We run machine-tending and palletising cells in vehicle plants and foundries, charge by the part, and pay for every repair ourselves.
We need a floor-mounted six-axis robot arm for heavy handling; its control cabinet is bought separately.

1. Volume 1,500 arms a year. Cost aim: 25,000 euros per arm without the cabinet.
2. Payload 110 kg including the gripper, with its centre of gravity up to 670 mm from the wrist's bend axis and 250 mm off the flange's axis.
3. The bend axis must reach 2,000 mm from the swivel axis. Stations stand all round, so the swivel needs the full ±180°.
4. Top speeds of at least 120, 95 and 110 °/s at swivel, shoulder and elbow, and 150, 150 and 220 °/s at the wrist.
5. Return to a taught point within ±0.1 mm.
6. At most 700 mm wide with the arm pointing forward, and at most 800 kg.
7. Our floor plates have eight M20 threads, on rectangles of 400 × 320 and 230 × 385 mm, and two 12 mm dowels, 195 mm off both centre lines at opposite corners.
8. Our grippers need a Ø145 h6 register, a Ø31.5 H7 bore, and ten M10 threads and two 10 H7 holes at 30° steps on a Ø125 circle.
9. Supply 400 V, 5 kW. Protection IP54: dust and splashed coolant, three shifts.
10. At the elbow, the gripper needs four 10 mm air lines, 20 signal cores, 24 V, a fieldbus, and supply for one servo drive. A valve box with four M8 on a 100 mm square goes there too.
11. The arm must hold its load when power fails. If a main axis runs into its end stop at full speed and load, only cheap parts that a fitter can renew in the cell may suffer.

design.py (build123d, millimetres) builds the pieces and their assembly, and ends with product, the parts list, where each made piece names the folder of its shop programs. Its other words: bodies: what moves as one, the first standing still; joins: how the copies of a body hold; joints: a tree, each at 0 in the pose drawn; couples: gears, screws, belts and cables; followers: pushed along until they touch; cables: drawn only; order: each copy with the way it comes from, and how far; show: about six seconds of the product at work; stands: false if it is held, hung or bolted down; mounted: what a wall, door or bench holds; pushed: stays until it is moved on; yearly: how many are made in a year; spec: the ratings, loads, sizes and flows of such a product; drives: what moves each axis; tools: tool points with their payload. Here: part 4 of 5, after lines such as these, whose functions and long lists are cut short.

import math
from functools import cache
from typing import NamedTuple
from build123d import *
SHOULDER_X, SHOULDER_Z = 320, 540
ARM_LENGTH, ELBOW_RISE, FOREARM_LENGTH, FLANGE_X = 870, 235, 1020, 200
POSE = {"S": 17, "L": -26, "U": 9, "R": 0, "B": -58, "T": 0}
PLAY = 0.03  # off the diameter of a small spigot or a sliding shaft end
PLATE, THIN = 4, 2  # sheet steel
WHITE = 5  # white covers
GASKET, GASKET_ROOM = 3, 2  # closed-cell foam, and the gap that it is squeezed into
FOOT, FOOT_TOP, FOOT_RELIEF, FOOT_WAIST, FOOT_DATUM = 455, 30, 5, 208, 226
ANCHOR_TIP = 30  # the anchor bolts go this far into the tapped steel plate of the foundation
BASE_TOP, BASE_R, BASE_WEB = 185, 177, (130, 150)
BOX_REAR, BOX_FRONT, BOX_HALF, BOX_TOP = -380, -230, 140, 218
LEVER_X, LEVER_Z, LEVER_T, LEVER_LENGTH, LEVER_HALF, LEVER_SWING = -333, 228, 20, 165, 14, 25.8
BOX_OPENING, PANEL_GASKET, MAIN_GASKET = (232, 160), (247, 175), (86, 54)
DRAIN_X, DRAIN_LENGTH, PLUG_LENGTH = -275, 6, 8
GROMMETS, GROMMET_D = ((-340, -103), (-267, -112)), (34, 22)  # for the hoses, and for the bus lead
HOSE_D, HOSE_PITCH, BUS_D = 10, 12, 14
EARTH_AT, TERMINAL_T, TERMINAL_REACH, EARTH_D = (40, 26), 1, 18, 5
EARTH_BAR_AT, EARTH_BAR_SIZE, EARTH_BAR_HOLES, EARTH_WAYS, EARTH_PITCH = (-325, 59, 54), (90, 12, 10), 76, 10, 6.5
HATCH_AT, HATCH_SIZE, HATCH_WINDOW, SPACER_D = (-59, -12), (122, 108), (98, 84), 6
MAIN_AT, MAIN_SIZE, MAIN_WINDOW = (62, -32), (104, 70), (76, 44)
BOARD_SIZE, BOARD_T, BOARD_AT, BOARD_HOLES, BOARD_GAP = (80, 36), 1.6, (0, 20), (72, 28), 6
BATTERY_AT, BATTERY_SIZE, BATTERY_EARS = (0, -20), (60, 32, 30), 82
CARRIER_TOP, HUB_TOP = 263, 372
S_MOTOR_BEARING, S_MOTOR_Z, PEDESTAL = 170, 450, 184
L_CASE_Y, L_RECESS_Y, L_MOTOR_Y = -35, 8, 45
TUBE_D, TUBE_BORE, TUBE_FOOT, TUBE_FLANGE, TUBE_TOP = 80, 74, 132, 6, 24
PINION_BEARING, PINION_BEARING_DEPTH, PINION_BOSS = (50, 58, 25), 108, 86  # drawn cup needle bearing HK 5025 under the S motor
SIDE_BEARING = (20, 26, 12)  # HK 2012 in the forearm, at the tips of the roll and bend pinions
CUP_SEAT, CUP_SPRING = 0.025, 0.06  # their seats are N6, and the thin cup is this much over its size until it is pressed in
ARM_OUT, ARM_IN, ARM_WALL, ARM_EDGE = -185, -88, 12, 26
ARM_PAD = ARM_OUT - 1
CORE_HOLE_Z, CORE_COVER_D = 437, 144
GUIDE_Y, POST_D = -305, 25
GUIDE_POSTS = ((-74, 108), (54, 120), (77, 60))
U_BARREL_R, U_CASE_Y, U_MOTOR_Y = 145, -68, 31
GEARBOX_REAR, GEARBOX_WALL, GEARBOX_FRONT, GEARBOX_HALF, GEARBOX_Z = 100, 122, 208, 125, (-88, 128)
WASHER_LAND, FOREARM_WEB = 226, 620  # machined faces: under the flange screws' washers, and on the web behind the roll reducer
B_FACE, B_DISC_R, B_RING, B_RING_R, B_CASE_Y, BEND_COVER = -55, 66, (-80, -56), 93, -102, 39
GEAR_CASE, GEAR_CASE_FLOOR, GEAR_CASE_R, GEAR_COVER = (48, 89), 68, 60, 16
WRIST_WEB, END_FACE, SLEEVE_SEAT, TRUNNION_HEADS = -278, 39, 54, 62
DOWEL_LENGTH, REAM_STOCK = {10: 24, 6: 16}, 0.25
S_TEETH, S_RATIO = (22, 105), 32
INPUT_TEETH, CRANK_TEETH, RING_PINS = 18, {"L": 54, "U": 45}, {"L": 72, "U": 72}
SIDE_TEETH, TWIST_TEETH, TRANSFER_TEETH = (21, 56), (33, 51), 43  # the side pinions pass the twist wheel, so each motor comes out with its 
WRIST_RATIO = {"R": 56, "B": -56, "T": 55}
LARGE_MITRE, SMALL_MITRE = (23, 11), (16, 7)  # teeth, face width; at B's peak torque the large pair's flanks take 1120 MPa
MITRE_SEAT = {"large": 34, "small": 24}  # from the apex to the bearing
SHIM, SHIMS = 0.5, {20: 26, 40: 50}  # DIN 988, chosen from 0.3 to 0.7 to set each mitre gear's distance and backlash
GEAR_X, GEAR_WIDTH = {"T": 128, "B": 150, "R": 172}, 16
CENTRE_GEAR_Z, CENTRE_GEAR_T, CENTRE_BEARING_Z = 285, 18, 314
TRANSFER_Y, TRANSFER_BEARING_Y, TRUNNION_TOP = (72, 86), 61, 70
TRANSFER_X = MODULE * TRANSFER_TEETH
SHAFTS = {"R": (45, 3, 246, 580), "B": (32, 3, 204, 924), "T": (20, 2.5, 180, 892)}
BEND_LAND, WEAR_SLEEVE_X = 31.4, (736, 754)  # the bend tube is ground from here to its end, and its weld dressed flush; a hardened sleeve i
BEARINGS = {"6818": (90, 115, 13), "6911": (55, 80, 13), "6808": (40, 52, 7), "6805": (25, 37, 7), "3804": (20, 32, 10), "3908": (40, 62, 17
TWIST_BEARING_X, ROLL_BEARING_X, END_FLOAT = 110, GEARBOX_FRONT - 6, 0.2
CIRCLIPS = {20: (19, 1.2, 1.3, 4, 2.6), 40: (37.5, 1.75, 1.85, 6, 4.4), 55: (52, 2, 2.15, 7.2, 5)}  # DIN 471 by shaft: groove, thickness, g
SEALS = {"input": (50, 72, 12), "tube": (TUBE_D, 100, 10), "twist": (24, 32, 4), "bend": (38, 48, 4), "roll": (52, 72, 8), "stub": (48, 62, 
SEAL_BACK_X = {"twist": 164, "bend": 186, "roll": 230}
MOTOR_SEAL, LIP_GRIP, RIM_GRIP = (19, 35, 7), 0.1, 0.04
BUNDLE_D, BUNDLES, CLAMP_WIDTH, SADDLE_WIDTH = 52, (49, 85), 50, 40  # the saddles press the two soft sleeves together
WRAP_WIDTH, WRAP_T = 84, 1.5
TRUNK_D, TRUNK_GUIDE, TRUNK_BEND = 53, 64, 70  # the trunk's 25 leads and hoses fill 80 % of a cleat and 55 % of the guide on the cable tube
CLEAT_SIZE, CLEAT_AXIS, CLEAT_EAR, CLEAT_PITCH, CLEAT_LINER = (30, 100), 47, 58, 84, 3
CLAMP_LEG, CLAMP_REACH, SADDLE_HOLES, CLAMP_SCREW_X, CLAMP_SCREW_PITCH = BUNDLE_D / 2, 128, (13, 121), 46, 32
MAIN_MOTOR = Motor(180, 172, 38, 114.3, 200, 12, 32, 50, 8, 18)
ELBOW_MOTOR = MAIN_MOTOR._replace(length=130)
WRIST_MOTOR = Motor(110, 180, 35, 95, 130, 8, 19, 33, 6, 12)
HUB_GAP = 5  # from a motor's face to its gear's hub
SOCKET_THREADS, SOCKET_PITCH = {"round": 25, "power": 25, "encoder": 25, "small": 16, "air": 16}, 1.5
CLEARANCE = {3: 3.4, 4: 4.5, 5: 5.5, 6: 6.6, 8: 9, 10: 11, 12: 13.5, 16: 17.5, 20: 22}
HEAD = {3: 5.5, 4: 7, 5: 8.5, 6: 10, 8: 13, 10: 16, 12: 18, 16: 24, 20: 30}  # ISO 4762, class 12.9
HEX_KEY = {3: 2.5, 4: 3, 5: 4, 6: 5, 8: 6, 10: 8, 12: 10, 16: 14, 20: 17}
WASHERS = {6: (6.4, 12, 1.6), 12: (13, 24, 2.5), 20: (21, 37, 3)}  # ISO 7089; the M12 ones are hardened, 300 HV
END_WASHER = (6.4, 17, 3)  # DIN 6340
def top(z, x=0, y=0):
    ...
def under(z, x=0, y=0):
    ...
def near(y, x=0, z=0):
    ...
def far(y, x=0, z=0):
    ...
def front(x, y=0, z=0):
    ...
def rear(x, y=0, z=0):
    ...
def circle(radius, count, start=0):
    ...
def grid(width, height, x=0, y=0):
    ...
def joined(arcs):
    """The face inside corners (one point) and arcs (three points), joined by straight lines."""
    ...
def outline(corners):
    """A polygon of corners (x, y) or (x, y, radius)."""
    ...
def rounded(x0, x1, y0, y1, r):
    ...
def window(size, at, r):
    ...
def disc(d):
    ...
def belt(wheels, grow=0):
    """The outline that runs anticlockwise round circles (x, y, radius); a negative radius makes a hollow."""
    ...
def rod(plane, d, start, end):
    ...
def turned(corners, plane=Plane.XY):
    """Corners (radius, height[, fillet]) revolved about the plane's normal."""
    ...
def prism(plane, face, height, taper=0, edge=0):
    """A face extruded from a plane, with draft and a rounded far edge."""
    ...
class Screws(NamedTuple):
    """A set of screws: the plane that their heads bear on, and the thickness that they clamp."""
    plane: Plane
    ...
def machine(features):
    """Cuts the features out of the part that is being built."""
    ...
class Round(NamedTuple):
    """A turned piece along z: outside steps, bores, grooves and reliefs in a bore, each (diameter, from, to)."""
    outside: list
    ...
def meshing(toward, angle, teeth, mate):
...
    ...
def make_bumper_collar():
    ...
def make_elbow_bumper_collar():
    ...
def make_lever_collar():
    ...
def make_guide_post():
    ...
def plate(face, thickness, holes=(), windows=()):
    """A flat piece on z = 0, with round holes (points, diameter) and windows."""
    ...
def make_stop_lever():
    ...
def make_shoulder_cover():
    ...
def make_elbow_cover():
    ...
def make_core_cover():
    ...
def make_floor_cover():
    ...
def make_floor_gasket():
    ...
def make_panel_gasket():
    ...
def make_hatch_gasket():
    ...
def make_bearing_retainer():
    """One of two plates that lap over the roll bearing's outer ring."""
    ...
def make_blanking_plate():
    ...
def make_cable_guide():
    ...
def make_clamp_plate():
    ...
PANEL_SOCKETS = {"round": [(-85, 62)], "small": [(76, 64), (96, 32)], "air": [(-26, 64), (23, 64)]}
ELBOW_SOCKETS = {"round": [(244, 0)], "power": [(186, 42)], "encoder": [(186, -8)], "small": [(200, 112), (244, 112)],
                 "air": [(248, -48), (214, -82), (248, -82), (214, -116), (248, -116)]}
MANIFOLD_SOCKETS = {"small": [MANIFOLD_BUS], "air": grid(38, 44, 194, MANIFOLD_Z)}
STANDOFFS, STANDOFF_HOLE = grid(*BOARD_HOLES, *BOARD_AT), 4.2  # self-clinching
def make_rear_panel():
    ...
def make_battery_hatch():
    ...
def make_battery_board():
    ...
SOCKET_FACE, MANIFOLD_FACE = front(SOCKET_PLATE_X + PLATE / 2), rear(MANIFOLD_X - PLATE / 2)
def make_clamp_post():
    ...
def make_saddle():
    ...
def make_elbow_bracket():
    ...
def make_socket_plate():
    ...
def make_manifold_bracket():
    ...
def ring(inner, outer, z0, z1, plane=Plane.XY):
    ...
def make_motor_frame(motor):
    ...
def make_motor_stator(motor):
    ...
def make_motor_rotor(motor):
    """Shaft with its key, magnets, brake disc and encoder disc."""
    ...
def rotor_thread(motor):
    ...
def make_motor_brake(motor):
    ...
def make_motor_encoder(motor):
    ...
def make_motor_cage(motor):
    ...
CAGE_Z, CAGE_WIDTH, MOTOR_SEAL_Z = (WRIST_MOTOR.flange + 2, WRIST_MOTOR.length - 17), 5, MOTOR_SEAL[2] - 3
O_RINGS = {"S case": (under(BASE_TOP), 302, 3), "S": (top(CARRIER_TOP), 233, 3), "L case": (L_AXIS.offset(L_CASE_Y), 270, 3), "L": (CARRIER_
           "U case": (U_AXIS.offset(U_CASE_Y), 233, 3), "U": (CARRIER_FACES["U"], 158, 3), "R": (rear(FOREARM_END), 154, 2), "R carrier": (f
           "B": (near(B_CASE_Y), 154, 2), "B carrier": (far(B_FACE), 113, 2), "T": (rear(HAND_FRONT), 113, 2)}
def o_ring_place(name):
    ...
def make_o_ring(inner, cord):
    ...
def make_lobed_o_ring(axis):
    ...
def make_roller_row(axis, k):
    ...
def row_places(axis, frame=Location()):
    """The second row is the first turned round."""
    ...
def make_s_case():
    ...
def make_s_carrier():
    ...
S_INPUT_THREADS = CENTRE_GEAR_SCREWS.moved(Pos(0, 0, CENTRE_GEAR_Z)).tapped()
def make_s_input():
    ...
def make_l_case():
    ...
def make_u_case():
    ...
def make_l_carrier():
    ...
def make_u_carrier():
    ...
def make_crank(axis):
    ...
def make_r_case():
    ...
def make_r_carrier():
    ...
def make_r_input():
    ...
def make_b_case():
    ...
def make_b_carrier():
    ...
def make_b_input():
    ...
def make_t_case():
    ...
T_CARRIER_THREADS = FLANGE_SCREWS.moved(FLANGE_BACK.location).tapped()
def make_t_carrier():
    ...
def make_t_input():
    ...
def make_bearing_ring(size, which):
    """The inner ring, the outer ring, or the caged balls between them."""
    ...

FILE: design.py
def make_needle_bearing(race, outer, width):
    return Round([(outer + CUP_SPRING, 0, width)], [(race + 2 * PLAY, 0, width)]).solid()


def make_circlip(shaft):
    groove, thickness, _, lug, back = CIRCLIPS[shaft]
    r, gap = groove / 2, 3
    with BuildPart() as part:
        with BuildSketch():
            Circle(r + lug)
            Rectangle(shaft, gap + 2 * lug, align=(Align.MAX, Align.CENTER), mode=Mode.INTERSECT)
            with Locations((back / 4, 0)):
                Circle(r + 3 * back / 4)
            Circle(r, mode=Mode.SUBTRACT)
            Rectangle(shaft, gap, align=(Align.MAX, Align.CENTER), mode=Mode.SUBTRACT)
            with Locations(*((-r - 0.4 * lug, side * (gap + lug) / 2) for side in (-1, 1))):
                Circle(lug / 5, mode=Mode.SUBTRACT)
        extrude(amount=thickness)
    return part.solid()


def make_oil_seal(d, outer, width):
    """The back is z = 0, and the lip points to the grease."""
    lip, rim, t = d / 2 - LIP_GRIP, outer / 2 + RIM_GRIP, (outer - d) / 10
    return turned([(lip + t / 2, 0), (rim, 0), (rim, width), (rim - t, width), (rim - t, t), (lip + 1.5 * t, t), (lip + 1.5 * t, 0.85 * width), (lip + t / 2, 0.85 * width), (lip, 0.65 * width)])


def make_dowel(d):
    r, length, chamfer = d / 2, DOWEL_LENGTH[d], d / 10
    return turned([(0, 0), (r - chamfer, 0), (r, chamfer), (r, length - chamfer), (r - chamfer, length), (0, length)])


def hex_socket(across, top_z, depth):
    return prism(top(top_z - depth), outline(circle(across / math.sqrt(3), 6)), depth + 1)


@cache
def make_screw(d, length, button=False):
    """ISO 4762, or ISO 7380 with a button head."""
    r, head, height = d / 2, (5.25 if button else HEAD[d] / 2), (3.3 if button else d)
    crown = [(head, 0.6), (2.8, height)] if button else [(head, 0.9 * d), (head - 0.1 * d, d)]
    with BuildPart() as part:
        add(turned([(0, -length), (r - 0.4, -length), (r, 0.4 - length), (r, 0), (head, 0), *crown, (0, height)]))
        add(hex_socket(4 if button else HEX_KEY[d], height, 0.55 * height), mode=Mode.SUBTRACT)
    return part.solid()


def make_washer(d):
    inner, outer, thickness = WASHERS[d]
    return ring(inner, outer, 0, thickness)


def make_plug(length):
    with BuildPart() as part:
        add(rod(Plane.XY, 10, -length, 0))
        add(hex_socket(5, 0, length - 3), mode=Mode.SUBTRACT)
    return part.solid()


SOCKET_SIZES = {**dict.fromkeys(("round", "power", "encoder"), (34, 28, 16, 0)), "small": (21, 18, 14, 0), "air": (23, 20, 24, 8)}  # across flats, height, thread's length, bore


def make_socket(kind):
    """A panel socket with its cap, or a bulkhead air fitting; the panel's face is z = 0."""
    across, height, length, passage = SOCKET_SIZES[kind]
    with BuildPart() as part:
        add([prism(Plane.XY, outline(circle(across / math.sqrt(3), 6)), 6), prism(top(6), disc(across - 2), height - 6, 0, 1.5),
             rod(Plane.XY, SOCKET_THREADS[kind], -length, 0)])
        if passage:
            add(rod(Plane.XY, passage, -length, height), mode=Mode.SUBTRACT)
    return part.solid()


# The 70 A, 40 A, 16 A and signal pins: diameter, first x, columns and their pitch, rows and their pitch
CONTACTS = ((6, -31, 2, 11, 3, 12), (4, -10, 1, 0, 3, 12), (2.5, -2, 2, 6.5, 6, 6.5), (1, 11, 6, 3.5, 7, 4.5))


def make_connector_gasket():
    """It comes in the connector's flange."""
    return plate(window(MAIN_GASKET, (0, 0), 8), GASKET, windows=[window(MAIN_WINDOW, (0, 0), 4)])


def make_main_connector():
    screws = MAIN_SCREWS.moved(Pos(-MAIN_AT[0], -MAIN_AT[1], -PLATE))
    with BuildPart() as part:
        add([prism(Plane.XY, window(MAIN_SIZE, (0, 0), 5), 5), prism(Plane.XY, window((84, 48), (0, 0), 6), 32, 0, 1), prism(under(0), window((74, 42), (0, 0), 4), 20)])
        add([prism(top(14), window((76, 40), (0, 0), 3), 20), lift(GASKET_ROOM - GASKET) * make_connector_gasket()], mode=Mode.SUBTRACT)
        add([rod(top(0, x + i * across, (j - (rows - 1) / 2) * up), d, 13, 26) for d, x, columns, across, rows, up in CONTACTS for i in range(columns) for j in range(rows)])
        add([rod(top(0, 34, -13), 4, 13, 28), rod(top(0, 34, 13), 5, 13, 30)])  # the leading earth pin and the coding post
        machine([screws.clear()])
    return part.solid()


def make_battery():
    length, width, height = BATTERY_SIZE
    with BuildPart() as part:
        add([prism(Plane.XY, window((length, width), (0, 0), 6), height, 0, 3), prism(Plane.XY, window((BATTERY_EARS + 12, 12), (0, 0), 5), BATTERY_SCREWS.grip)])
        machine([BATTERY_SCREWS._replace(plane=top(BATTERY_SCREWS.grip)).clear()])
    return part.solid()


def make_standoff():
    with BuildPart() as part:
        add(ring(3, STANDOFF_HOLE, 0, BOARD_GAP + PLATE))
    return part.solid()


def make_grommet(points, d, hole):
    """A slit rubber plug, a little larger than its hole, with a way for each lead."""
    r = hole / 2 + 0.3
    with BuildPart() as part:
        add(turned([(0, -12), (r - 1, -12), (r, -10), (r, 0), (r + 6, 0), (r + 5, 5, 2), (0, 5)]))
        add([rod(top(0, *p), d, -13, 6) for p in points], mode=Mode.SUBTRACT)
    return part.solid()


def cleat_half(side, *arch):
    """The base or the cap of a two-screw cleat; a gap stays between them, so the screws squeeze the liner on to the trunk."""
    length, width = CLEAT_SIZE
    with BuildPart() as part:
        with BuildSketch(front(0)):
            add([rounded(-width / 2, width / 2, *side, 2), *arch])
            with Locations((0, CLEAT_AXIS)):
                Circle(TRUNK_D / 2 + CLEAT_LINER, mode=Mode.SUBTRACT)
        extrude(amount=length / 2, both=True)
        machine([CLEAT_SCREWS.under_washers().clear()])
    return part.solid()


def make_trunk_cleat():
    return cleat_half((0, CLEAT_AXIS - 1))


def make_cleat_cap():
    r, foot = TRUNK_D / 2 + CLEAT_LINER + 5, CLEAT_AXIS + 1
    return cleat_half((foot, CLEAT_EAR), joined([[Vector(r, foot), Vector(0, foot + r), Vector(-r, foot)]]))


def make_cleat_liner():
    return ring(TRUNK_D, TRUNK_D + 2 * CLEAT_LINER, -CLEAT_SIZE[0] / 2, CLEAT_SIZE[0] / 2, front(0, 0, CLEAT_AXIS))


def make_clamp_wrap():
    """Rubber tape round both bundles, where a saddle grips them; it stands up on both sides of the saddle."""
    with BuildPart() as part:
        extrude(belt([(0, y, CLAMP_LEG) for y in BUNDLES]), WRAP_WIDTH / 2, both=True)
        add([prism(top(z), belt([(-WRAP_T, y, CLAMP_LEG + WRAP_T) for y in BUNDLES]), (WRAP_WIDTH - SADDLE_WIDTH) / 2) for z in (SADDLE_WIDTH / 2, -WRAP_WIDTH / 2)])
        extrude(belt([(0, y, CLAMP_LEG - WRAP_T) for y in BUNDLES]), WRAP_WIDTH / 2, both=True, mode=Mode.SUBTRACT)
    return part.solid()


def make_earth_terminal(screw):
    with BuildPart() as part:
        add([plate(belt([(0, 0, screw.d / 2 + 3), (TERMINAL_REACH - 3, 0, 3)]), TERMINAL_T, [([(0, 0)], screw.d + 0.3)]), rod(front(0, 0, 3), 5.6, 8, TERMINAL_REACH)])
    return part.solid()


EARTH_WAY_X = [(k - (EARTH_WAYS - 1) / 2) * EARTH_PITCH for k in range(EARTH_WAYS)]


def make_earth_bar():
    """A brass bar with a clamping screw on each way."""
    length, width, height = EARTH_BAR_SIZE
    with BuildPart() as part:
        add([prism(Plane.XY, window((length, width), (0, 0), 1), height), *(rod(top(height, x), 6, 0, 3) for x in EARTH_WAY_X)])
        add([rod(far(0, x, height / 2), EARTH_D + 0.3, -width, width) for x in EARTH_WAY_X], mode=Mode.SUBTRACT)
        machine([EARTH_BAR_SCREWS.clear()])
    return part.solid()


# ================================================================ the links in their pose
BASE = Pos(0, 0, ANCHOR_TIP)
TURRET = BASE * Rot(0, 0, POSE["S"])
ARM = TURRET * Pos(SHOULDER_X, 0, SHOULDER_Z) * Rot(0, POSE["L"], 0)
ELBOW = ARM * Pos(0, 0, ARM_LENGTH) * Rot(0, -POSE["U"], 0) * Pos(0, 0, ELBOW_RISE)
WRIST = ELBOW * Pos(FOREARM_LENGTH, 0, 0)
HAND = WRIST * Rot(0, -POSE["B"], 0)
LINKS = {"base": BASE, "turret": TURRET, "arm": ARM, "elbow": ELBOW, "wrist": WRIST, "hand": HAND}


def at(link, plane, angle=0):
    return link * plane.location * Rot(0, 0, angle)


def lift(z):
    return Pos(0, 0, z)


PANEL_PLACE, HATCH_PLACE, LEVER_PLACE = at(BASE, PANEL), at(BASE, HATCH), at(BASE, top(LEVER_Z, LEVER_X))
# Each gear is turned so that it meshes with the one before.
S_PINION_AT = at(TURRET, under(S_MOTOR_Z - HUB_GAP, S_MOTOR.origin.X, S_MOTOR.origin.Y), -meshing(S_MOTOR_BEARING, 0, *S_TEETH[::-1]))
INPUT_GEAR_AT = {"L": at(ARM, near(L_MOTOR_Y - HUB_GAP)), "U": at(ARM, near(U_MOTOR_Y - HUB_GAP, 0, ARM_LENGTH))}
CRANKS_AT = {a: [at(ARM, CARRIER_FACES[a]) * Pos(*p) * Rot(0, 0, meshing(bearing, 0, INPUT_TEETH, CRANK_TEETH[a])) for p, bearing in zip(CRANKS[a], CRANK_BEARINGS[a])] for a in "LU"}
PINION_AT = {a: at(ELBOW, front(GEARBOX_REAR + HUB_GAP, *WRIST_MOTOR_AT[a]), meshing(WRIST_MOTOR_BEARING[a], 0, *WRIST_TEETH[a][::-1])) for a in "RBT"}
FOREARM_AXIS = at(ELBOW, front(0))
SHAFT_AT = {a: FOREARM_AXIS * lift(SHAFTS[a][2]) for a in "RBT"}
MITRE_PINION_AT = at(WRIST, rear(0), 180)
B_WHEEL_AT = at(WRIST, near(0), 180 / LARGE_MITRE[0])
T_CENTRE_TURN = 180 / SMALL_MITRE[0]
T_CROSS_TURN = meshing(180, T_CENTRE_TURN + POSE["B"], TRANSFER_TEETH, TRANSFER_TEETH)
T_CENTRE_AT, T_CROSS_AT = at(WRIST, TRUNNIONS[0], T_CENTRE_TURN), at(HAND, TRUNNIONS[1], T_CROSS_TURN)
T_INPUT_AT = at(HAND, front(TRANSFER_X), T_CENTRE_TURN - T_CROSS_TURN)
MOTOR_AT = {"S": at(TURRET, S_MOTOR, 90), "L": at(TURRET, L_MOTOR, -90), "U": at(ELBOW, U_MOTOR), **{a: at(ELBOW, WRIST_MOTORS[a], 90) for a in "RBT"}}
GEAR_AT = {"S": S_PINION_AT, **INPUT_GEAR_AT, **PINION_AT}
ROTOR_AT = {a: place * lift(-HUB_GAP) * Rot(180, 0, 0) for a, place in GEAR_AT.items()}
MOTORS = {"Main": (MAIN_MOTOR, "SL"), "Elbow": (ELBOW_MOTOR, "U"), "Wrist": (WRIST_MOTOR, "RBT")}

CLAMPS_AT = [at(TURRET, TURRET_CLAMP), *(at(ARM, clamp) for clamp in ARM_CLAMPS), at(ELBOW, ELBOW_CLAMP)]
CLAMP_BODIES = ["turret", "arm", "arm", "elbow"]
TRUNNIONS_AT = [at(WRIST, TRUNNIONS[0]), at(HAND, TRUNNIONS[1])]
LARGE_MITRES_AT, MITRE_SHAFTS_AT = [MITRE_PINION_AT, B_WHEEL_AT], [T_CENTRE_AT, T_CROSS_AT, T_INPUT_AT]
BEARINGS_AT = {"6818": [TURRET * lift(CENTRE_BEARING_Z)], "6911": [FOREARM_AXIS * lift(ROLL_BEARING_X)], "6808": [FOREARM_AXIS * lift(GEAR_X["R"])],
               "6805": [FOREARM_AXIS * lift(GEAR_X["B"]), *(place * lift(TRANSFER_BEARING_Y) for place in MITRE_SHAFTS_AT[:2])],
               "3804": [FOREARM_AXIS * lift(TWIST_BEARING_X), *(place * lift(MITRE_SEAT["small"]) for place in (MITRE_PINION_AT, *MITRE_SHAFTS_AT[:2]))],
               "3908": [place * lift(MITRE_SEAT["large"]) for place in LARGE_MITRES_AT], "6814": [at(WRIST, far(GEAR_CASE_FLOOR - BEARINGS["6814"][2]))]}
CIRCLIPS_AT = {20: [MITRE_PINION_AT * lift(mitre_clip_z("small", "3804"))], 40: [place * lift(mitre_clip_z("large", "3908")) for place in LARGE_MITRES_AT], 55: [FOREARM_AXIS * lift(ROLL_CLIP_X)]}
SHIMS_AT = {20: [MITRE_PINION_AT * lift(MITRE_SEAT["small"] - SHIM), CIRCLIPS_AT[20][0] * lift(-SHIM), *(place * lift(MITRE_SEAT["small"] - SHIM) for place in MITRE_SHAFTS_AT)],
            40: [place * lift(z - SHIM) for place in LARGE_MITRES_AT for z in (MITRE_SEAT["large"], mitre_clip_z("large", "3908"))]}
SEALS_AT = {"input": [MOTOR_AT[a] * lift(-5) * Rot(180, 0, 0) for a in "SLU"], "tube": [BASE * lift(BASE_WEB[1] - SEALS["tube"][2])],
            **{name: [at(ELBOW, rear(x))] for name, x in SEAL_BACK_X.items()}, "stub": [at(ELBOW, front(FOREARM_WEB - SEALS["stub"][2]))],
            "wrist": [at(WRIST, rear(WRIST_WEB + SEALS["wrist"][2]))], "hand": [at(HAND, far(GEAR_CASE_FLOOR - BEARINGS["6814"][2] - SEALS["hand"][2]))]}
FLOOR_AT, BLANKINGS_AT = BASE * lift(FOOT_RELIEF), [at(LINKS[link], pad) for link, pad in BLANKING_PADS.items()]
BEND_COVER_AT, GEAR_COVER_AT, FLANGE_AT = at(HAND, near(B_CASE_Y)), at(HAND, far(GEAR_CASE[1])), at(HAND, FLANGE_BACK)
TERMINAL_AT, ARM_TERMINAL_AT, EARTH_BAR_PLACE = at(PANEL_PLACE, under(0, *EARTH_AT)), at(ARM, ARM_EARTH), at(BASE, EARTH_BAR)
CLEATS_AT = [at(FLOOR_AT, FLOOR_CLEAT), at(TURRET, PEDESTAL_CLEAT)]
BUMPERS_AT = {axis: [at(ARM, seat) for seat in seats] for axis, seats in BUMPER_SEATS.items()}
DRAINS_AT = [BASE * BOX_DRAIN.places()[0], at(FLOOR_AT, under(PLATE - DRAIN_LENGTH))]
PORTS = [("base", BASE, BASE_PORT), ("turret", TURRET, PEDESTAL_PORT), *(("arm", ARM, port) for port in ARM_PORTS), ("elbow", ELBOW, GEARBOX_PORT), ("hand", GEAR_COVER_AT, GEAR_COVER_PORT),
         ("wrist", WRIST, WRIST_PORT), ("turret", TURRET, L_PORT), ("elbow", ELBOW, U_PORT), ("elbow", ELBOW, GEARBOX_OUTLET), ("hand", HAND, HAND_PORT), ("hand", BEND_COVER_AT, BEND_COVER_PORT),
         ("elbow", ELBOW, ROLL_PORT), ("wrist", WRIST, ROLL_OUTLET)]
SOCKET_PANELS = [("base", PANEL_PLACE * lift(PLATE), PANEL_SOCKETS), ("base", at(BASE, MANIFOLD_FACE), MANIFOLD_SOCKETS), ("elbow", at(ELBOW, SOCKET_FACE), ELBOW_SOCKETS)]
SOCKETS = {kind: [(body, panel * Pos(*p)) for body, panel, sockets in SOCKET_PANELS for p in sockets.get(kind, [])] for kind in SOCKET_SIZES}
SOCKET_NAMES = {"round": "Signal socket", "power": "Gripper power socket", "encoder": "Gripper encoder socket", "small": "Bus socket", "air": "Air fitting"}
INPUT_SCREW = Screws(top(INPUT_SCREW_SEAT), [(0, 0)], 8, 90, 0)
PINION_SCREWS = {a: Screws(top(seat), [(0, 0)], 6, seat - 15, 0) for a, seat in PINION_SCREW_SEAT.items()}
BUTTON_HEADS = {"Cover screw", "Floor screw"}
# joint: (body, frame, dowels, the piece that they are pressed into)
DOWELS = {"S case": ("base", BASE, S_CASE_DOWEL, "Base-1"), "S carrier": ("turret", TURRET, S_CARRIER_DOWEL, "S reducer carrier-1"),
          "L case": ("turret", TURRET, L_CASE_DOWEL, "Turret-1"), "L carrier": ("arm", ARM, L_CARRIER_DOWEL, "L reducer carrier-1"),
          "U case": ("elbow", ELBOW, U_CASE_DOWEL, "Elbow housing-1"), "U carrier": ("arm", ARM, U_CARRIER_DOWEL, "U reducer carrier-1"),
          "forearm": ("elbow", ELBOW, FOREARM_DOWEL, "Elbow housing-1"),
          "R case": ("elbow", ELBOW, R_CASE_DOWEL, "Forearm-1"), "R carrier": ("wrist", WRIST, R_CARRIER_DOWEL, "R reducer carrier-1"),
          "B case": ("hand", HAND, B_CASE_DOWEL, "Hand-1"), "B carrier": ("wrist", WRIST, B_CARRIER_DOWEL, "Wrist body-1"),
          "T case": ("hand", HAND, T_CASE_DOWEL, "Hand-1"), "flange": ("flange", HAND, FLANGE_DOWEL, "T reducer carrier-1")}
PINS = {d: [(joint, place) for joint, (_, frame, pins, _) in DOWELS.items() if pins.d == d for place in pins.places(frame)] for d in DOWEL_LENGTH}

# The screws of gears, stops and reducers go in with thread locker
# name: its sets, each (body, frame, screws)
SCREWS = {
    "Anchor bolt": [("base", BASE, ANCHORS)],
    "S case screw": [("base", BASE, S_CASE_SCREWS)],
    "Lever screw": [("base", BASE, LEVER_SCREW)],
    "Bumper screw": [("arm", ARM, screw) for screw in BUMPER_SCREWS],
    "Floor screw": [("base", BASE, FLOOR_SCREWS)],
    "Floor cleat screw": [("base", FLOOR_AT, FLOOR_CLEAT_SCREWS)],
    "Turret cleat screw": [("turret", TURRET, PEDESTAL_CLEAT_SCREWS)],
    "Earth screw": [("base", PANEL_PLACE, EARTH_SCREW)],
    "Earth bar screw": [("base", EARTH_BAR_PLACE, EARTH_BAR_SCREWS)],
    "Arm earth screw": [("arm", ARM, ARM_EARTH_SCREW)],
    "Plate screw": [("base", BASE, PANEL_SCREWS), ("base", BASE, MANIFOLD_SCREWS), ("turret", CLAMPS_AT[0], POST_SCREWS), *(("arm", ARM, screws) for screws in CLAMP_PLATE_SCREWS),
                    *(("elbow", ELBOW * place, RETAINER_SCREWS) for place in RETAINERS)],
    "Hatch screw": [("base", HATCH_PLACE, HATCH_SCREWS)],
    "Small screw": [("base", HATCH_PLACE, BATTERY_SCREWS), *((link, place, BLANKING_SCREWS) for link, place in zip(BLANKING_PADS, BLANKINGS_AT))],
    "Connector screw": [("base", PANEL_PLACE, MAIN_SCREWS)],
    "Board screw": [("base", HATCH_PLACE, BOARD_SCREWS)],
    "S carrier screw": [("turret", TURRET, S_CARRIER_SCREWS)],
    "Centre gear screw": [("S input", TURRET * lift(CENTRE_GEAR_Z), CENTRE_GEAR_SCREWS)],
    "Tube screw": [("turret", TURRET, TUBE_SCREWS)],
    "Main motor screw": [(body, MOTOR_AT[a], motor_screws(Plane.XY, MAIN_MOTOR)) for body, a in (("turret", "S"), ("turret", "L"), ("elbow", "U"))],
    "Input gear screw": [(f"{a} rotor", GEAR_AT[a], INPUT_SCREW) for a in "SLU"],
    "L case screw": [("turret", TURRET, L_CASE_SCREWS)],
    "L carrier screw": [("arm", ARM, L_CARRIER_SCREWS)],
    "U carrier screw": [("arm", ARM, U_CARRIER_SCREWS)],
    "Cover screw": [("arm", ARM, SHOULDER_COVER_SCREWS), ("arm", ARM, ELBOW_COVER_SCREWS)],
    "Guide screw": [("arm", ARM, GUIDE_SCREWS)],
    "Core cover screw": [("arm", ARM, CORE_COVER_SCREWS)],
    "Post screw": [("arm", ARM, screws) for screws in ARM_POST_SCREWS],
    "Saddle screw": [(body, place, SADDLE_SCREWS) for body, place in zip(CLAMP_BODIES, CLAMPS_AT)],
    "U case screw": [("elbow", ELBOW, U_CASE_SCREWS)],
    "Wrist motor screw": [("elbow", MOTOR_AT[a], motor_screws(Plane.XY, WRIST_MOTOR)) for a in "RBT"],
    "Side pinion screw": [(f"{a} rotor", GEAR_AT[a], PINION_SCREWS[a]) for a in "RB"],
    "Twist pinion screw": [("T rotor", GEAR_AT["T"], PINION_SCREWS["T"])],
    "Mitre screw": [(body, place, MITRE_SCREW) for body, place in zip(("T centre", "T cross", "T input"), MITRE_SHAFTS_AT)],
    "Bracket screw": [("elbow", ELBOW, ELBOW_BRACKET_SCREWS), ("elbow", ELBOW, SOCKET_PLATE_SCREWS)],
    "Forearm screw": [("elbow", ELBOW, FOREARM_SCREWS)],
    "R case screw": [("elbow", ELBOW, R_CASE_SCREWS)],
    "Wrist screw": [("wrist", WRIST, WRIST_SCREWS)],
    "B carrier screw": [("wrist", WRIST, B_CARRIER_SCREWS)],
    "Trunnion screw": [("wrist", TRUNNIONS_AT[0], TRUNNION_SCREWS)],
    "Cross sleeve screw": [("hand", TRUNNIONS_AT[1], SLEEVE_SCREWS)],
    "Bend cover screw": [("hand", HAND, BEND_COVER_SCREWS)],
    "Gear cover screw": [("hand", GEAR_COVER_AT, GEAR_COVER_SCREWS)],
    "T case screw": [("hand", HAND, T_CASE_SCREWS)],
    "Flange screw": [("flange", FLANGE_AT, FLANGE_SCREWS)],
}


def placed(piece, places):
    return [place * piece for place in places]


def screws(name):
    first = SCREWS[name][0][2]
    return placed(make_screw(first.d, first.length, name in BUTTON_HEADS), [place for _, frame, group in SCREWS[name] for place in group.places(frame)])


def washers(*names):
    sets = [entry for name in names for entry in SCREWS[name]]
    return placed(make_washer(sets[0][2].d), [place for _, frame, group in sets for place in group.under_washers().places(frame)])


def motor_parts(make, size, places=MOTOR_AT):
    motor, axes = MOTORS[size]
    return placed(make(motor), [places[a] for a in axes])


def bearing_rings(size, which):
    return placed(make_bearing_ring(size, which), BEARINGS_AT[size])


def seals(name):
    return placed(make_oil_seal(*SEALS[name]), SEALS_AT[name])


if __name__ == "__main__":
    assembly = Compound(children=[
        BASE * make_base(),  # Base-1
        TURRET * make_turret(),  # Turret-1
        ARM * make_lower_arm(),  # Lower arm-1
        ELBOW * make_elbow_housing(),  # Elbow housing-1
        ELBOW * make_forearm(),  # Forearm-1
        WRIST * make_wrist_body(),  # Wrist body-1
        HAND * make_hand(),  # Hand-1
        BEND_COVER_AT * make_bend_cover(),  # Bend cover-1
        GEAR_COVER_AT * make_gear_cover(),  # Gear cover-1
        FLANGE_AT * make_tool_flange(),  # Tool flange-1
        TURRET * lift(HUB_TOP) * make_cable_tube(),  # Cable tube-1
        TURRET * lift(CENTRE_GEAR_Z) * make_centre_gear(),  # Centre gear-1
        S_PINION_AT * make_swivel_pinion(),  # Swivel pinion-1
        INPUT_GEAR_AT["L"] * make_input_gear(),  # Input gear-1
        INPUT_GEAR_AT["U"] * make_elbow_input_gear(),  # Elbow input gear-1
        PINION_AT["R"] * make_roll_pinion(),  # Roll pinion-1
        PINION_AT["B"] * make_bend_pinion(),  # Bend pinion-1
        PINION_AT["T"] * make_twist_pinion(),  # Twist pinion-1
        FOREARM_AXIS * make_roll_wheel(),  # Roll wheel-1
        FOREARM_AXIS * make_bend_wheel(),  # Bend wheel-1
        FOREARM_AXIS * make_twist_wheel(),  # Twist wheel-1
        SHAFT_AT["R"] * make_roll_shaft(),  # Roll shaft-1
        SHAFT_AT["B"] * make_bend_shaft(),  # Bend shaft-1
        SHAFT_AT["T"] * make_twist_shaft(),  # Twist shaft-1
        FOREARM_AXIS * lift(WEAR_SLEEVE_X[0]) * make_wear_sleeve(),  # Wear sleeve-1
        FOREARM_AXIS * make_roll_stub(),  # Roll stub-1
        MITRE_PINION_AT * make_bend_stub(),  # Bend stub-1
        MITRE_PINION_AT * make_twist_stub(),  # Twist stub-1
        *placed(make_large_mitre_gear(), LARGE_MITRES_AT),  # Large mitre gear
        MITRE_PINION_AT * make_small_mitre_gear(),  # Small mitre gear-1
        *placed(make_mitre_shaft(), MITRE_SHAFTS_AT),  # Mitre shaft
        *placed(make_transfer_gear(), MITRE_SHAFTS_AT[:2]),  # Transfer gear
        TRUNNIONS_AT[0] * make_trunnion(),  # Trunnion-1
        TRUNNIONS_AT[1] * make_cross_sleeve(),  # Cross sleeve-1
        *placed(make_bearing_retainer(), [ELBOW * place for place in RETAINERS]),  # Bearing retainer
        TURRET * lift(TUBE_FOOT) * make_tube_bush(),  # Tube bush-1
        FLOOR_AT * make_floor_cover(),  # Floor cover-1
        FLOOR_AT * lift(PLATE + GASKET_ROOM - GASKET) * make_floor_gasket(),  # Floor gasket-1
        PANEL_PLACE * lift(-GASKET_ROOM) * make_panel_gasket(),  # Panel gasket-1
        HATCH_PLACE * lift(-GASKET_ROOM) * make_hatch_gasket(),  # Hatch gasket-1
        *placed(make_blanking_plate(), BLANKINGS_AT),  # Blanking plate
        LEVER_PLACE * make_stop_lever(),  # Stop lever-1
        LEVER_PLACE * make_lever_collar(),  # Lever collar-1
        *placed(make_bumper_collar(), BUMPERS_AT["L"]),  # Bumper collar
        *placed(make_bumper(), BUMPERS_AT["L"]),  # Bumper
        *placed(make_elbow_bumper_collar(), BUMPERS_AT["U"]),  # Elbow bumper collar
        *placed(make_elbow_bumper(), BUMPERS_AT["U"]),  # Elbow bumper
        at(ARM, near(ARM_PAD)) * make_shoulder_cover(),  # Shoulder cover-1
        at(ARM, near(ARM_PAD, 0, ARM_LENGTH)) * make_elbow_cover(),  # Elbow cover-1
        at(ARM, far(ARM_IN + 1, 0, CORE_HOLE_Z)) * make_core_cover(),  # Core cover-1
        *placed(make_guide_post(), [at(ARM, near(ARM_PAD - WHITE, *p)) for p in GUIDE_POSTS]),  # Guide post
        at(ARM, near(GUIDE_Y)) * make_cable_guide(),  # Cable guide-1

        *placed(make_clamp_plate(), [at(ARM, plane) for plane in CLAMP_PLATES]),  # Clamp plate
        *placed(make_clamp_post(), CLAMPS_AT[:3]),  # Clamp post
        *placed(make_saddle(), CLAMPS_AT),  # Saddle
        CLAMPS_AT[3] * make_elbow_bracket(),  # Elbow bracket-1
        ELBOW * make_socket_plate(),  # Socket plate-1
        BASE * make_manifold_bracket(),  # Manifold bracket-1
        PANEL_PLACE * make_rear_panel(),  # Rear panel-1
        HATCH_PLACE * make_battery_hatch(),  # Battery hatch-1
        at(HATCH_PLACE, under(-BOARD_GAP, *BOARD_AT)) * make_battery_board(),  # Battery board-1
        *motor_parts(make_motor_frame, "Main"),  # Main motor frame
        *motor_parts(make_motor_stator, "Main"),  # Main motor stator
        *motor_parts(make_motor_rotor, "Main", ROTOR_AT),  # Main motor rotor
        *motor_parts(make_motor_brake, "Main"),  # Main motor brake
        *motor_parts(make_motor_encoder, "Main"),  # Main motor encoder
        *motor_parts(make_motor_frame, "Elbow"),  # Elbow motor frame
        *motor_parts(make_motor_stator, "Elbow"),  # Elbow motor stator
        *motor_parts(make_motor_rotor, "Elbow", ROTOR_AT),  # Elbow motor rotor
        *motor_parts(make_motor_brake, "Elbow"),  # Elbow motor brake
        *motor_parts(make_motor_encoder, "Elbow"),  # Elbow motor encoder
        *motor_parts(make_motor_frame, "Wrist"),  # Wrist motor frame
        *motor_parts(make_motor_stator, "Wrist"),  # Wrist motor stator
        *motor_parts(make_motor_rotor, "Wrist", ROTOR_AT),  # Wrist motor rotor
        *motor_parts(make_motor_brake, "Wrist"),  # Wrist motor brake
        *motor_parts(make_motor_encoder, "Wrist"),  # Wrist motor encoder
        *placed(make_motor_cage(WRIST_MOTOR), [ROTOR_AT[a] * lift(z) for a in "RBT" for z in CAGE_Z]),  # Wrist motor ball cage
        *placed(make_oil_seal(*MOTOR_SEAL), [at(MOTOR_AT[a], under(MOTOR_SEAL_Z)) for a in "RBT"]),  # Wrist motor oil seal
        BASE * make_s_case(),  # S reducer case-1
        TURRET * make_s_carrier(),  # S reducer carrier-1
        *placed(make_roller_row("S", 0), row_places("S", TURRET)),  # S reducer rollers
        TURRET * make_s_input(),  # S reducer input-1
        TURRET * make_l_case(),  # L reducer case-1
        ARM * make_l_carrier(),  # L reducer carrier-1
        *placed(make_crank("L"), CRANKS_AT["L"]),  # L reducer crank
        ELBOW * make_u_case(),  # U reducer case-1
        ARM * make_u_carrier(),  # U reducer carrier-1
        *placed(make_crank("U"), CRANKS_AT["U"]),  # U reducer crank
        ELBOW * make_r_case(),  # R reducer case-1
        WRIST * make_r_carrier(),  # R reducer carrier-1
        *placed(make_roller_row("R", 0), row_places("R", ELBOW)),  # R reducer rollers
        FOREARM_AXIS * make_r_input(),  # R reducer input-1
        HAND * make_b_case(),  # B reducer case-1
        WRIST * make_b_carrier(),  # B reducer carrier-1
        B_WHEEL_AT * make_b_input(),  # B reducer input-1
        HAND * make_t_case(),  # T reducer case-1
        HAND * make_t_carrier(),  # T reducer carrier-1
        row_places("T", HAND)[0] * make_roller_row("T", 0),  # T reducer rollers-1
        row_places("T", HAND)[1] * make_roller_row("T", 1),  # T reducer front rollers-1
        T_INPUT_AT * make_t_input(),  # T reducer input-1
        *bearing_rings("6818", "inner"),  # Bearing 6818 inner
        *bearing_rings("6818", "outer"),  # Bearing 6818 outer
        *bearing_rings("6911", "inner"),  # Bearing 6911 inner
        *bearing_rings("6911", "outer"),  # Bearing 6911 outer
        *bearing_rings("6808", "inner"),  # Bearing 6808 inner
        *bearing_rings("6808", "outer"),  # Bearing 6808 outer
        *bearing_rings("3804", "inner"),  # Bearing 3804 inner
        *bearing_rings("3804", "cage"),  # Bearing 3804 cage
        *bearing_rings("3804", "outer"),  # Bearing 3804 outer
        *bearing_rings("3908", "inner"),  # Bearing 3908 inner
        *bearing_rings("3908", "outer"),  # Bearing 3908 outer
        *bearing_rings("6814", "inner"),  # Bearing 6814 inner
        *bearing_rings("6814", "outer"),  # Bearing 6814 outer
        *bearing_rings("6805", "inner"),  # Bearing 6805 inner
        *bearing_rings("6805", "outer"),  # Bearing 6805 outer
        MOTOR_AT["S"] * lift(-PINION_BEARING_DEPTH) * make_needle_bearing(*PINION_BEARING),  # Needle bearing-1
        *placed(make_needle_bearing(*SIDE_BEARING), [at(ELBOW, front(ROLL_BEARING_X, *WRIST_MOTOR_AT[a])) for a in "RB"]),  # Pinion bearing
        *placed(make_circlip(20), CIRCLIPS_AT[20]),  # Circlip 20
        *placed(make_circlip(40), CIRCLIPS_AT[40]),  # Circlip 40
        *placed(make_circlip(55), CIRCLIPS_AT[55]),  # Circlip 55
        *placed(ring(20 + PLAY, SHIMS[20], 0, SHIM), SHIMS_AT[20]),  # Shim 20
        *placed(ring(40 + PLAY, SHIMS[40], 0, SHIM), SHIMS_AT[40]),  # Shim 40
        *placed(make_dowel(10), [place for _, place in PINS[10]]),  # Dowel 10
        *placed(make_dowel(6), [place for _, place in PINS[6]]),  # Dowel 6
        *seals("input"),  # Input seal
        *seals("tube"),  # Tube seal
        *seals("twist"),  # Twist seal
        *seals("bend"),  # Bend seal
        *seals("roll"),  # Roll seal
        *seals("stub"),  # Stub seal
        *seals("wrist"),  # Wrist seal
        *seals("hand"),  # Hand seal
        at(WRIST, rear(END_FACE)) * ring(0, BEARINGS["3908"][1] + 0.1, 0, 8),  # End cap-1
        *placed(make_o_ring(233, 3), [TURRET * o_ring_place("S"), ELBOW * o_ring_place("U case")]),  # O ring 233
        BASE * o_ring_place("S case") * make_o_ring(302, 3),  # O ring 302-1
        TURRET * o_ring_place("L case") * make_o_ring(270, 3),  # O ring 270-1
        ARM * o_ring_place("L") * make_lobed_o_ring("L"),  # O ring 182-1
        ARM * o_ring_place("U") * make_lobed_o_ring("U"),  # O ring 158-1
        *placed(make_o_ring(154, 2), [ELBOW * o_ring_place("R"), HAND * o_ring_place("B")]),  # O ring 154
        *placed(make_o_ring(113, 2), [HAND * o_ring_place("T"), WRIST * o_ring_place("B carrier")]),  # O ring 113
        WRIST * o_ring_place("R carrier") * make_o_ring(105, 2),  # O ring 105-1
        *placed(make_plug(PLUG_LENGTH), [frame * port.places()[0] for _, frame, port in PORTS]),  # Grease plug
        *placed(make_plug(DRAIN_LENGTH), DRAINS_AT),  # Drain plug
        *placed(make_socket("round"), [place for _, place in SOCKETS["round"]]),  # Signal socket
        *placed(make_socket("power"), [place for _, place in SOCKETS["power"]]),  # Gripper power socket
        *placed(make_socket("encoder"), [place for _, place in SOCKETS["encoder"]]),  # Gripper encoder socket
        *placed(make_socket("small"), [place for _, place in SOCKETS["small"]]),  # Bus socket
        *placed(make_socket("air"), [place for _, place in SOCKETS["air"]]),  # Air fitting
        PANEL_PLACE * Pos(*MAIN_AT, PLATE) * make_main_connector(),  # Main connector-1
        PANEL_PLACE * Pos(*MAIN_AT, PLATE + GASKET_ROOM - GASKET) * make_connector_gasket(),  # Main connector gasket-1
        *placed(ring(CLEARANCE[4] - 0.2, SPACER_D, 0, GASKET_ROOM), [HATCH_PLACE * Pos(*p, -GASKET_ROOM) for p in HATCH_SCREWS.points]),  # Hatch spacer
        at(HATCH_PLACE, under(0, *BATTERY_AT)) * make_battery(),  # Battery-1
        *placed(make_standoff(), [at(HATCH_PLACE, under(PLATE, *p)) for p in STANDOFFS]),  # Standoff
        BASE * Pos(*GROMMETS[0], BOX_TOP) * make_grommet(grid(HOSE_PITCH, HOSE_PITCH), HOSE_D, GROMMET_D[0]),  # Hose grommet-1
        BASE * Pos(*GROMMETS[1], BOX_TOP) * make_grommet([(0, 0)], BUS_D, GROMMET_D[1]),  # Cable grommet-1
        TURRET * lift(HUB_TOP + TUBE_TOP) * make_grommet([(0, 0)], TRUNK_GUIDE, TUBE_BORE),  # Trunk grommet-1
        *placed(make_trunk_cleat(), CLEATS_AT),  # Trunk cleat
        *placed(make_cleat_cap(), CLEATS_AT),  # Trunk cleat cap
        *placed(make_cleat_liner(), CLEATS_AT),  # Trunk cleat liner
        *placed(make_clamp_wrap(), CLAMPS_AT),  # Clamp wrap
        TERMINAL_AT * make_earth_terminal(EARTH_SCREW),  # Earth terminal-1
        ARM_TERMINAL_AT * make_earth_terminal(ARM_EARTH_SCREW),  # Arm earth terminal-1
        EARTH_BAR_PLACE * make_earth_bar(),  # Earth bar-1
        *placed(ring(*END_WASHER[:2], 0, END_WASHER[2]), [place * lift(MITRE_WASHER_Z) for place in MITRE_SHAFTS_AT]),  # End washer
        *washers("Forearm screw"),  # Forearm washer
        *washers("Anchor bolt"),  # Anchor washer
        *washers("Cover screw"),  # Cover washer
        *washers("Floor cleat screw", "Turret cleat screw"),  # Cleat washer
        *screws("Anchor bolt"),  # Anchor bolt
        *screws("S case screw"),  # S case screw
        *screws("Lever screw"),  # Lever screw
        *screws("Bumper screw"),  # Bumper screw
        *screws("Floor screw"),  # Floor screw
        *screws("Floor cleat screw"),  # Floor cleat screw
        *screws("Turret cleat screw"),  # Turret cleat screw
        *screws("Earth screw"),  # Earth screw
        *screws("Earth bar screw"),  # Earth bar screw
        *screws("Arm earth screw"),  # Arm earth screw
        *screws("Plate screw"),  # Plate screw
        *screws("Hatch screw"),  # Hatch screw
        *screws("Small screw"),  # Small screw
        *screws("Connector screw"),  # Connector screw
        *screws("Board screw"),  # Board screw
        *screws("S carrier screw"),  # S carrier screw
        *screws("Centre gear screw"),  # Centre gear screw
        *screws("Tube screw"),  # Tube screw
        *screws("Main motor screw"),  # Main motor screw
        *screws("Input gear screw"),  # Input gear screw
        *screws("L case screw"),  # L case screw
        *screws("L carrier screw"),  # L carrier screw
        *screws("U carrier screw"),  # U carrier screw
        *screws("Cover screw"),  # Cover screw
        *screws("Guide screw"),  # Guide screw
        *screws("Core cover screw"),  # Core cover screw
        *screws("Post screw"),  # Post screw
        *screws("Saddle screw"),  # Saddle screw
        *screws("U case screw"),  # U case screw
        *screws("Wrist motor screw"),  # Wrist motor screw
        *screws("Side pinion screw"),  # Side pinion screw
        *screws("Twist pinion screw"),  # Twist pinion screw
        *screws("Mitre screw"),  # Mitre screw
        *screws("Bracket screw"),  # Bracket screw
        *screws("Forearm screw"),  # Forearm screw
        *screws("R case screw"),  # R case screw
        *screws("Wrist screw"),  # Wrist screw
        *screws("B carrier screw"),  # B carrier screw
        *screws("Trunnion screw"),  # Trunnion screw
        *screws("Cross sleeve screw"),  # Cross sleeve screw
        *screws("Bend cover screw"),  # Bend cover screw
        *screws("Gear cover screw"),  # Gear cover screw
        *screws("T case screw"),  # T case screw
        *screws("Flange screw"),  # Flange screw
    ])


# ================================================================ product
BLUE, BLACK = "#0f55a8 paint", "black paint"
IRON, ALLOY, GEAR_STEEL, SHEET = "ductile iron", "aluminium A356", "case-hardening steel 16MnCr5", "mild steel S235"
X, Y, Z = Vector(1, 0, 0), Vector(0, 1, 0), Vector(0, 0, 1)


def copies(name, *numbers):
    return [f"{name}-{n}" for n in numbers or [1]]


def screw_set(name, k=0):
    """The copies in one set of a screw."""
    before = sum(len(group.points) for _, _, group in SCREWS[name][:k])
    return copies(name, *range(before + 1, before + len(SCREWS[name][k][2].points) + 1))


def motor_part(axis, part):
    size = next(size for size, (_, axes) in MOTORS.items() if axis in axes)
    return f"{size} motor {part}-{MOTORS[size][1].index(axis) + 1}"


def motor_fixed(axis):
    return [motor_part(axis, part) for part in ("frame", "stator", "brake", "encoder", *["oil seal"] * (axis in "RBT"))]


def motor_whole(axis):
    cages = copies("Wrist motor ball cage", 2 * "RBT".index(axis) + 1, 2 * "RBT".index(axis) + 2) if axis in "RBT" else []
    return [*motor_fixed(axis), motor_part(axis, "rotor"), *cages]


def bearing(size, n=1):
    return [f"Bearing {size} {ring}-{n}" for ring in ("inner", "outer", *["cage"] * (size == "3804"))]


ROLLER_ROWS = {"S": copies("S reducer rollers", 1, 2), "R": copies("R reducer rollers", 1, 2), "T": ["T reducer rollers-1", "T reducer front rollers-1"]}


def reducer(axis):
    return [f"{axis} reducer case-1", f"{axis} reducer carrier-1", *ROLLER_ROWS.get(axis, []), *(copies(f"{axis} reducer crank", 1, 2, 3) if axis in "LU" else [f"{axis} reducer input-1"])]


def cleat(n):
    return [f"Trunk cleat{part}-{n}" for part in ("", " cap", " liner")]


def dowels(joint):
    d = DOWELS[joint][2].d
    return [f"Dowel {d}-{n}" for n, (name, _) in enumerate(PINS[d], 1) if name == joint]


def point(frame, p=(0, 0, 0)):
    return [round(v, 4) for v in (frame * Pos(*p)).position]


def way(frame, direction=Z):
    return [round(v, 6) for v in (frame * Pos(*direction)).position - frame.position]


def made(material, finish, *names):
    return {name: {"folder": name.lower().replace(" ", "_"), "material": material, "finish": finish} for name in names}


def male_thread(d, pitch, length):
    return [{"male": True, "d": d, "pitch": pitch, "from": [0, 0, 0], "to": [0, 0, -length]}]


MOTOR_NAMES = {"Main": "AC servomotor 5.5 kW, 35 N m rated, 88 N m peak, 4000 rpm at most, 180 flange, with 24 V brake and absolute encoder",
               "Elbow": "AC servomotor 3.3 kW, 21 N m rated, 52 N m peak, 4000 rpm at most, 180 flange, with 24 V brake and absolute encoder",
               "Wrist": "AC servomotor 1.7 kW, 8 N m rated, 20 N m peak, 4500 rpm at most, 110 flange, with oil seal, 24 V brake and absolute encoder"}
MOTOR_PARTS = {"frame": ("aluminium", BLACK), "stator": ("steel", "copper"), "rotor": ("steel", "steel"), "brake": ("steel", "blackened steel"), "encoder": ("aluminium", BLACK)}
MOTOR_GRAMS = {"Main": (6200, 7600, 4900, 4800, 300), "Elbow": (4900, 5400, 3600, 3400, 300), "Wrist": (2300, 3200, 1900, 1900, 110)}
MOTOR_TORQUE = {"Main": (35, 88), "Elbow": (21, 52), "Wrist": (8, 20)}
SPEED = {"S": 140, "L": 95, "U": 130, "R": 175, "B": 175, "T": 255}
S_STEP, SIDE_STEP, TWIST_STEP = (wheel / pinion for pinion, wheel in (S_TEETH, SIDE_TEETH, TWIST_TEETH))
CRANK_STEP = {a: CRANK_TEETH[a] / INPUT_TEETH for a in "LU"}
RATIO = {"S": S_RATIO * S_STEP, **{a: 1 + CRANK_STEP[a] * RING_PINS[a] for a in "LU"}, "R": WRIST_RATIO["R"] * SIDE_STEP, "B": -WRIST_RATIO["B"] * SIDE_STEP, "T": WRIST_RATIO["T"] * TWIST_STEP}


class Reducer(NamedTuple):
    """A catalogue size: the ratio with its case held, N m at 15 rpm, the tilting moment it allows, and the grams of case, carrier and input or each crank."""
    kind: str
    ratio: float
    rated: int
    moment: int
    grams: tuple


REDUCERS = {"S": Reducer("hollow cycloidal", S_RATIO + 1, 1960, 18000, (13500, 38000, 4500)), "L": Reducer("cycloidal", RATIO["L"], 4900, 11000, (21000, 33900, 700)),
            "U": Reducer("cycloidal", RATIO["U"], 2800, 7000, (12500, 18880, 540)), "R": Reducer("hollow cycloidal", WRIST_RATIO["R"], 750, 3200, (4000, 5800, 1050)),
            "B": Reducer("cycloidal", 1 - WRIST_RATIO["B"], 750, 1660, (3600, 4100, 600)), "T": Reducer("cycloidal", WRIST_RATIO["T"], 320, 1800, (1400, 2500, 260))}
REDUCER_PEAK, RATED_RPM, LIFE_EXPONENT = 2.5, 15, 0.3
MEAN_RPM = {a: round(speed / 6 / 3) for a, speed in SPEED.items()}  # over a work cycle an axis turns at a third of its top speed
WORKING_TORQUE = {a: round(REDUCERS[a].rated * (RATED_RPM / rpm) ** LIFE_EXPONENT, -1) for a, rpm in MEAN_RPM.items()}  # for the same life as the rating
REDUCER_NAMES = {axis: f"{unit.kind} reducer with {'taper roller ' * (axis in ROLLER_ROWS)}main bearings and seals, {unit.ratio:g}:1, {unit.rated} N m at {RATED_RPM} rpm, "
                       f"{WORKING_TORQUE[axis]:g} N m at {MEAN_RPM[axis]} rpm, tilting moment {unit.moment} N m" for axis, unit in REDUCERS.items()}
REDUCER_THREADS = {"S reducer carrier": S_CARRIER_SCREWS.tapped(), "S reducer input": S_INPUT_THREADS, "L reducer case": L_CASE_SCREWS.tapped(), "L reducer carrier": L_CARRIER_SCREWS.tapped(),
                   "U reducer carrier": U_CARRIER_SCREWS.tapped(), "R reducer carrier": WRIST_SCREWS.tapped(), "T reducer carrier": T_CARRIER_THREADS}

CONNECTOR_NAME = "heavy-duty modular panel connector with flange gasket, 500 V, with 6 contacts of 70 A, 3 of 40 A, 12 of 16 A, 42 signal contacts of 5 A, and earth"
CLEAT_NAME = f"two-screw cable cleat with rubber liner, for a bundle of {TRUNK_D - 2} to {TRUNK_D + 4} mm"

pieces = {
    **made(IRON, BLUE, "Base", "Turret", "Lower arm", "Elbow housing", "Wrist body", "Hand", "Bend cover"),
    **made(ALLOY, BLUE, "Forearm", "Gear cover"),
    **made(GEAR_STEEL, "steel", "Centre gear", "Swivel pinion", "Input gear", "Elbow input gear", "Roll pinion", "Bend pinion", "Twist pinion", "Roll wheel", "Bend wheel", "Twist wheel",
           "Roll stub", "Bend stub", "Twist stub", "Large mitre gear", "Small mitre gear", "Mitre shaft", "Transfer gear"),
    **made("structural steel S355", "steel", "Roll shaft", "Bend shaft", "Twist shaft"),
    **made("bearing steel 100Cr6", "steel", "Wear sleeve"),
    **made("steel C45", "chrome", "Trunnion"),
    **made("steel C45", "steel", "Cross sleeve"),
    **made("steel C45", "#a9a070 zinc steel", "Tool flange"),
    **made("steel C45", "blackened steel", "Cable tube", "Lever collar"),
    **made("alloy steel 42CrMo4", "blackened steel", "Bumper collar", "Elbow bumper collar"),
    **made("acetal (POM)", "#dfe3e8 plastic", "Shoulder cover", "Elbow cover", "Guide post", "Tube bush"),
    **made("PA6", "black plastic", "Bumper", "Elbow bumper"),
    **made("foam", "black rubber", "Floor gasket", "Panel gasket", "Hatch gasket"),
    **made("structural steel S355", BLUE, "Stop lever"),
    **made(SHEET, BLUE, "Core cover", "Rear panel", "Battery hatch", "Floor cover", "Blanking plate"),
    **made(SHEET, "steel", "Bearing retainer"),
    **made(SHEET, BLACK, "Cable guide", "Clamp plate", "Clamp post", "Elbow bracket", "Socket plate", "Manifold bracket"),
    **made(SHEET, "zinc steel", "Saddle"),
    **made("FR4", "green", "Battery board"),
    **{f"{size} motor {part}": {"bought": MOTOR_NAMES[size], "material": material, "finish": finish, "grams": grams,
                                **({"threads": rotor_thread(MOTORS[size][0]).threads()} if part == "rotor" else {})}
       for size in MOTORS for (part, (material, finish)), grams in zip(MOTOR_PARTS.items(), MOTOR_GRAMS[size])},
    "Wrist motor ball cage": {"bought": MOTOR_NAMES["Wrist"], "material": "steel", "finish": "steel"},
    "Wrist motor oil seal": {"bought": MOTOR_NAMES["Wrist"], "material": "rubber FKM", "finish": "black rubber"},
    **{(name := f"{axis} reducer {part}"): {
        "bought": REDUCER_NAMES[axis], "material": "steel", "grams": grams, "finish": BLUE if part == "case" and axis != "L" or name == "R reducer carrier" else "steel",
        **({"threads": REDUCER_THREADS[name].threads()} if name in REDUCER_THREADS else {})}
       for axis, unit in REDUCERS.items() for part, grams in zip(("case", "carrier", "crank" if axis in "LU" else "input"), unit.grams)},
    **{row[:-2]: {"bought": REDUCER_NAMES[axis], "material": "steel", "finish": "steel"} for axis, rows in ROLLER_ROWS.items() for row in rows},
    **{name[:-2]: {"bought": f"{'double-row ' * (size[0] == '3')}ball bearing {size} C3, {d} x {outer} x {width}", "material": "steel", "finish": "steel"}
       for size, (d, outer, width) in BEARINGS.items() for name in bearing(size)},
    **{name: {"bought": f"drawn cup needle roller bearing HK {d}{width}, {d} x {outer} x {width}", "material": "steel", "finish": "steel"}
       for name, (d, outer, width) in (("Needle bearing", PINION_BEARING), ("Pinion bearing", SIDE_BEARING))},
    **{f"Circlip {d}": {"bought": f"circlip DIN 471 {d} x {t}", "material": "spring steel", "finish": "blackened steel", "flexible": d > 20} for d, (_, t, *_) in CIRCLIPS.items()},
    **{f"Shim {d}": {"bought": f"shim ring DIN 988 {d} x {outer} x {SHIM}, chosen at assembly from 0.3 to 0.7", "material": "steel", "finish": "steel"} for d, outer in SHIMS.items()},
    **{f"Dowel {d}": {"bought": f"ISO2338 {d}x{length}"} for d, length in DOWEL_LENGTH.items()},
    **{f"{name.title()} seal": {"bought": f"radial shaft seal {d} x {outer} x {width}", "material": "rubber FKM", "finish": "black rubber"} for name, (d, outer, width) in SEALS.items()},
    "End cap": {"bought": "sealing end cap VK 62 x 8", "material": "rubber NBR", "finish": BLUE},
    **{f"O ring {inner}": {"bought": f"O-ring {inner} x {cord}, laid in a three-lobed groove", "material": "rubber NBR", "finish": "black rubber"} if name in CRANKS else {"bought": f"ORING {inner}x{cord}"}
       for name, (_, inner, cord) in O_RINGS.items()},
    "Grease plug": {"bought": "taper screw plug DIN 906 M10 x 1", "material": "steel", "finish": "zinc steel", "threads": male_thread(10, 1, PLUG_LENGTH)},
    "Drain plug": {"bought": "porous drain plug M10 x 1, sintered bronze", "material": "bronze", "finish": "bronze", "threads": male_thread(10, 1, DRAIN_LENGTH)},
    **{SOCKET_NAMES[kind]: {"bought": f"circular panel socket M23, {poles}, with cap", "material": "zinc", "finish": "nickel", "threads": male_thread(SOCKET_THREADS[kind], SOCKET_PITCH, SOCKET_SIZES[kind][2])}
       for kind, poles in (("round", "26 poles"), ("power", "6 poles of 20 A, 630 V"), ("encoder", "12 poles"))},
    "Bus socket": {"bought": "circular panel socket M12, 5 poles, with cap", "material": "zinc", "finish": "nickel", "threads": male_thread(16, SOCKET_PITCH, SOCKET_SIZES["small"][2])},
    "Air fitting": {"bought": "bulkhead push-in fitting for 10 mm hose", "material": "brass", "finish": "nickel", "threads": male_thread(16, SOCKET_PITCH, SOCKET_SIZES["air"][2])},
    "Main connector": {"bought": CONNECTOR_NAME, "material": "aluminium", "finish": "grey paint"},
    "Main connector gasket": {"bought": CONNECTOR_NAME, "material": "foam", "finish": "black rubber"},
    "Hatch spacer": {"bought": f"compression limiter for M4, {SPACER_D} x {GASKET_ROOM}", "material": "steel", "finish": "zinc steel"},
    "Battery": {"bought": "lithium battery pack 3.6 V 8 Ah for absolute encoders, with lead and plug", "material": "plastic", "finish": "black plastic", "grams": 90},
    "Standoff": {"bought": f"STANDOFF M3x{BOARD_GAP + PLATE}"},
    "Anchor washer": {"bought": "ISO7089 M20", "finish": "zinc steel"},

    **{name: {"bought": "ISO7089 M6", "finish": "zinc steel"} for name in ("Cover washer", "Cleat washer")},
    "Forearm washer": {"bought": "ISO7089 M12", "finish": BLUE},
    "End washer": {"bought": "heavy washer DIN 6340 M6, 6.4 x 17 x 3, hardened", "material": "steel", "finish": "steel"},
    "Trunk grommet": {"bought": f"open edge grommet for a {TUBE_BORE} mm hole, {TRUNK_GUIDE} mm clear", "material": "rubber NBR", "finish": "black rubber"},
    **{name: {"bought": CLEAT_NAME, "material": "PA6", "finish": "black plastic"} for name in ("Trunk cleat", "Trunk cleat cap")},
    "Trunk cleat liner": {"bought": CLEAT_NAME, "material": "rubber NBR", "finish": "black rubber"},
    "Clamp wrap": {"bought": f"self-fusing rubber tape, wound {WRAP_WIDTH} wide", "material": "rubber EPDM", "finish": "black rubber"},
    "Hose grommet": {"bought": "slit cable grommet for a 34 mm hole, 4 x 10 mm", "material": "rubber NBR", "finish": "black rubber"},
    "Cable grommet": {"bought": f"slit cable grommet for a {GROMMET_D[1]} mm hole, {BUS_D} mm", "material": "rubber NBR", "finish": "black rubber"},
    **{name: {"bought": f"serrated earth ring terminal M{screw.d} for 6 mm2", "material": "brass", "finish": "nickel"}
       for name, screw in (("Earth terminal", EARTH_SCREW), ("Arm earth terminal", ARM_EARTH_SCREW))},
    "Earth bar": {"bought": f"protective earth terminal bar, {EARTH_WAYS} ways for 1.5 to 10 mm2", "material": "brass", "finish": "brass"},
    **{name: {"bought": f"{'ISO7380' if name in BUTTON_HEADS else 'ISO4762'} M{sets[0][2].d}x{sets[0][2].length}"} for name, sets in SCREWS.items()},
}
for name in ("S case screw", "R case screw", "Wrist screw", "Forearm screw", "Bend cover screw", "Gear cover screw", "Core cover screw", "U case screw"):
    pieces[name]["finish"] = BLUE  # painted with the links
for name in ("Anchor bolt", "Flange screw"):
    pieces[name]["finish"] = "blackened steel"

FOREARM_WASHERS, WRAPS = copies("Forearm washer", *range(1, len(FOREARM_SCREWS.points) + 1)), copies("Clamp wrap", 1, 2, 3, 4)
STOPS = [(f"{name}-{n}", f"{name} collar-{n}") for name in ("Bumper", "Elbow bumper") for n in (1, 2)]

bodies = {
    "base": ["Base-1"],
    "stop lever": ["Stop lever-1"],
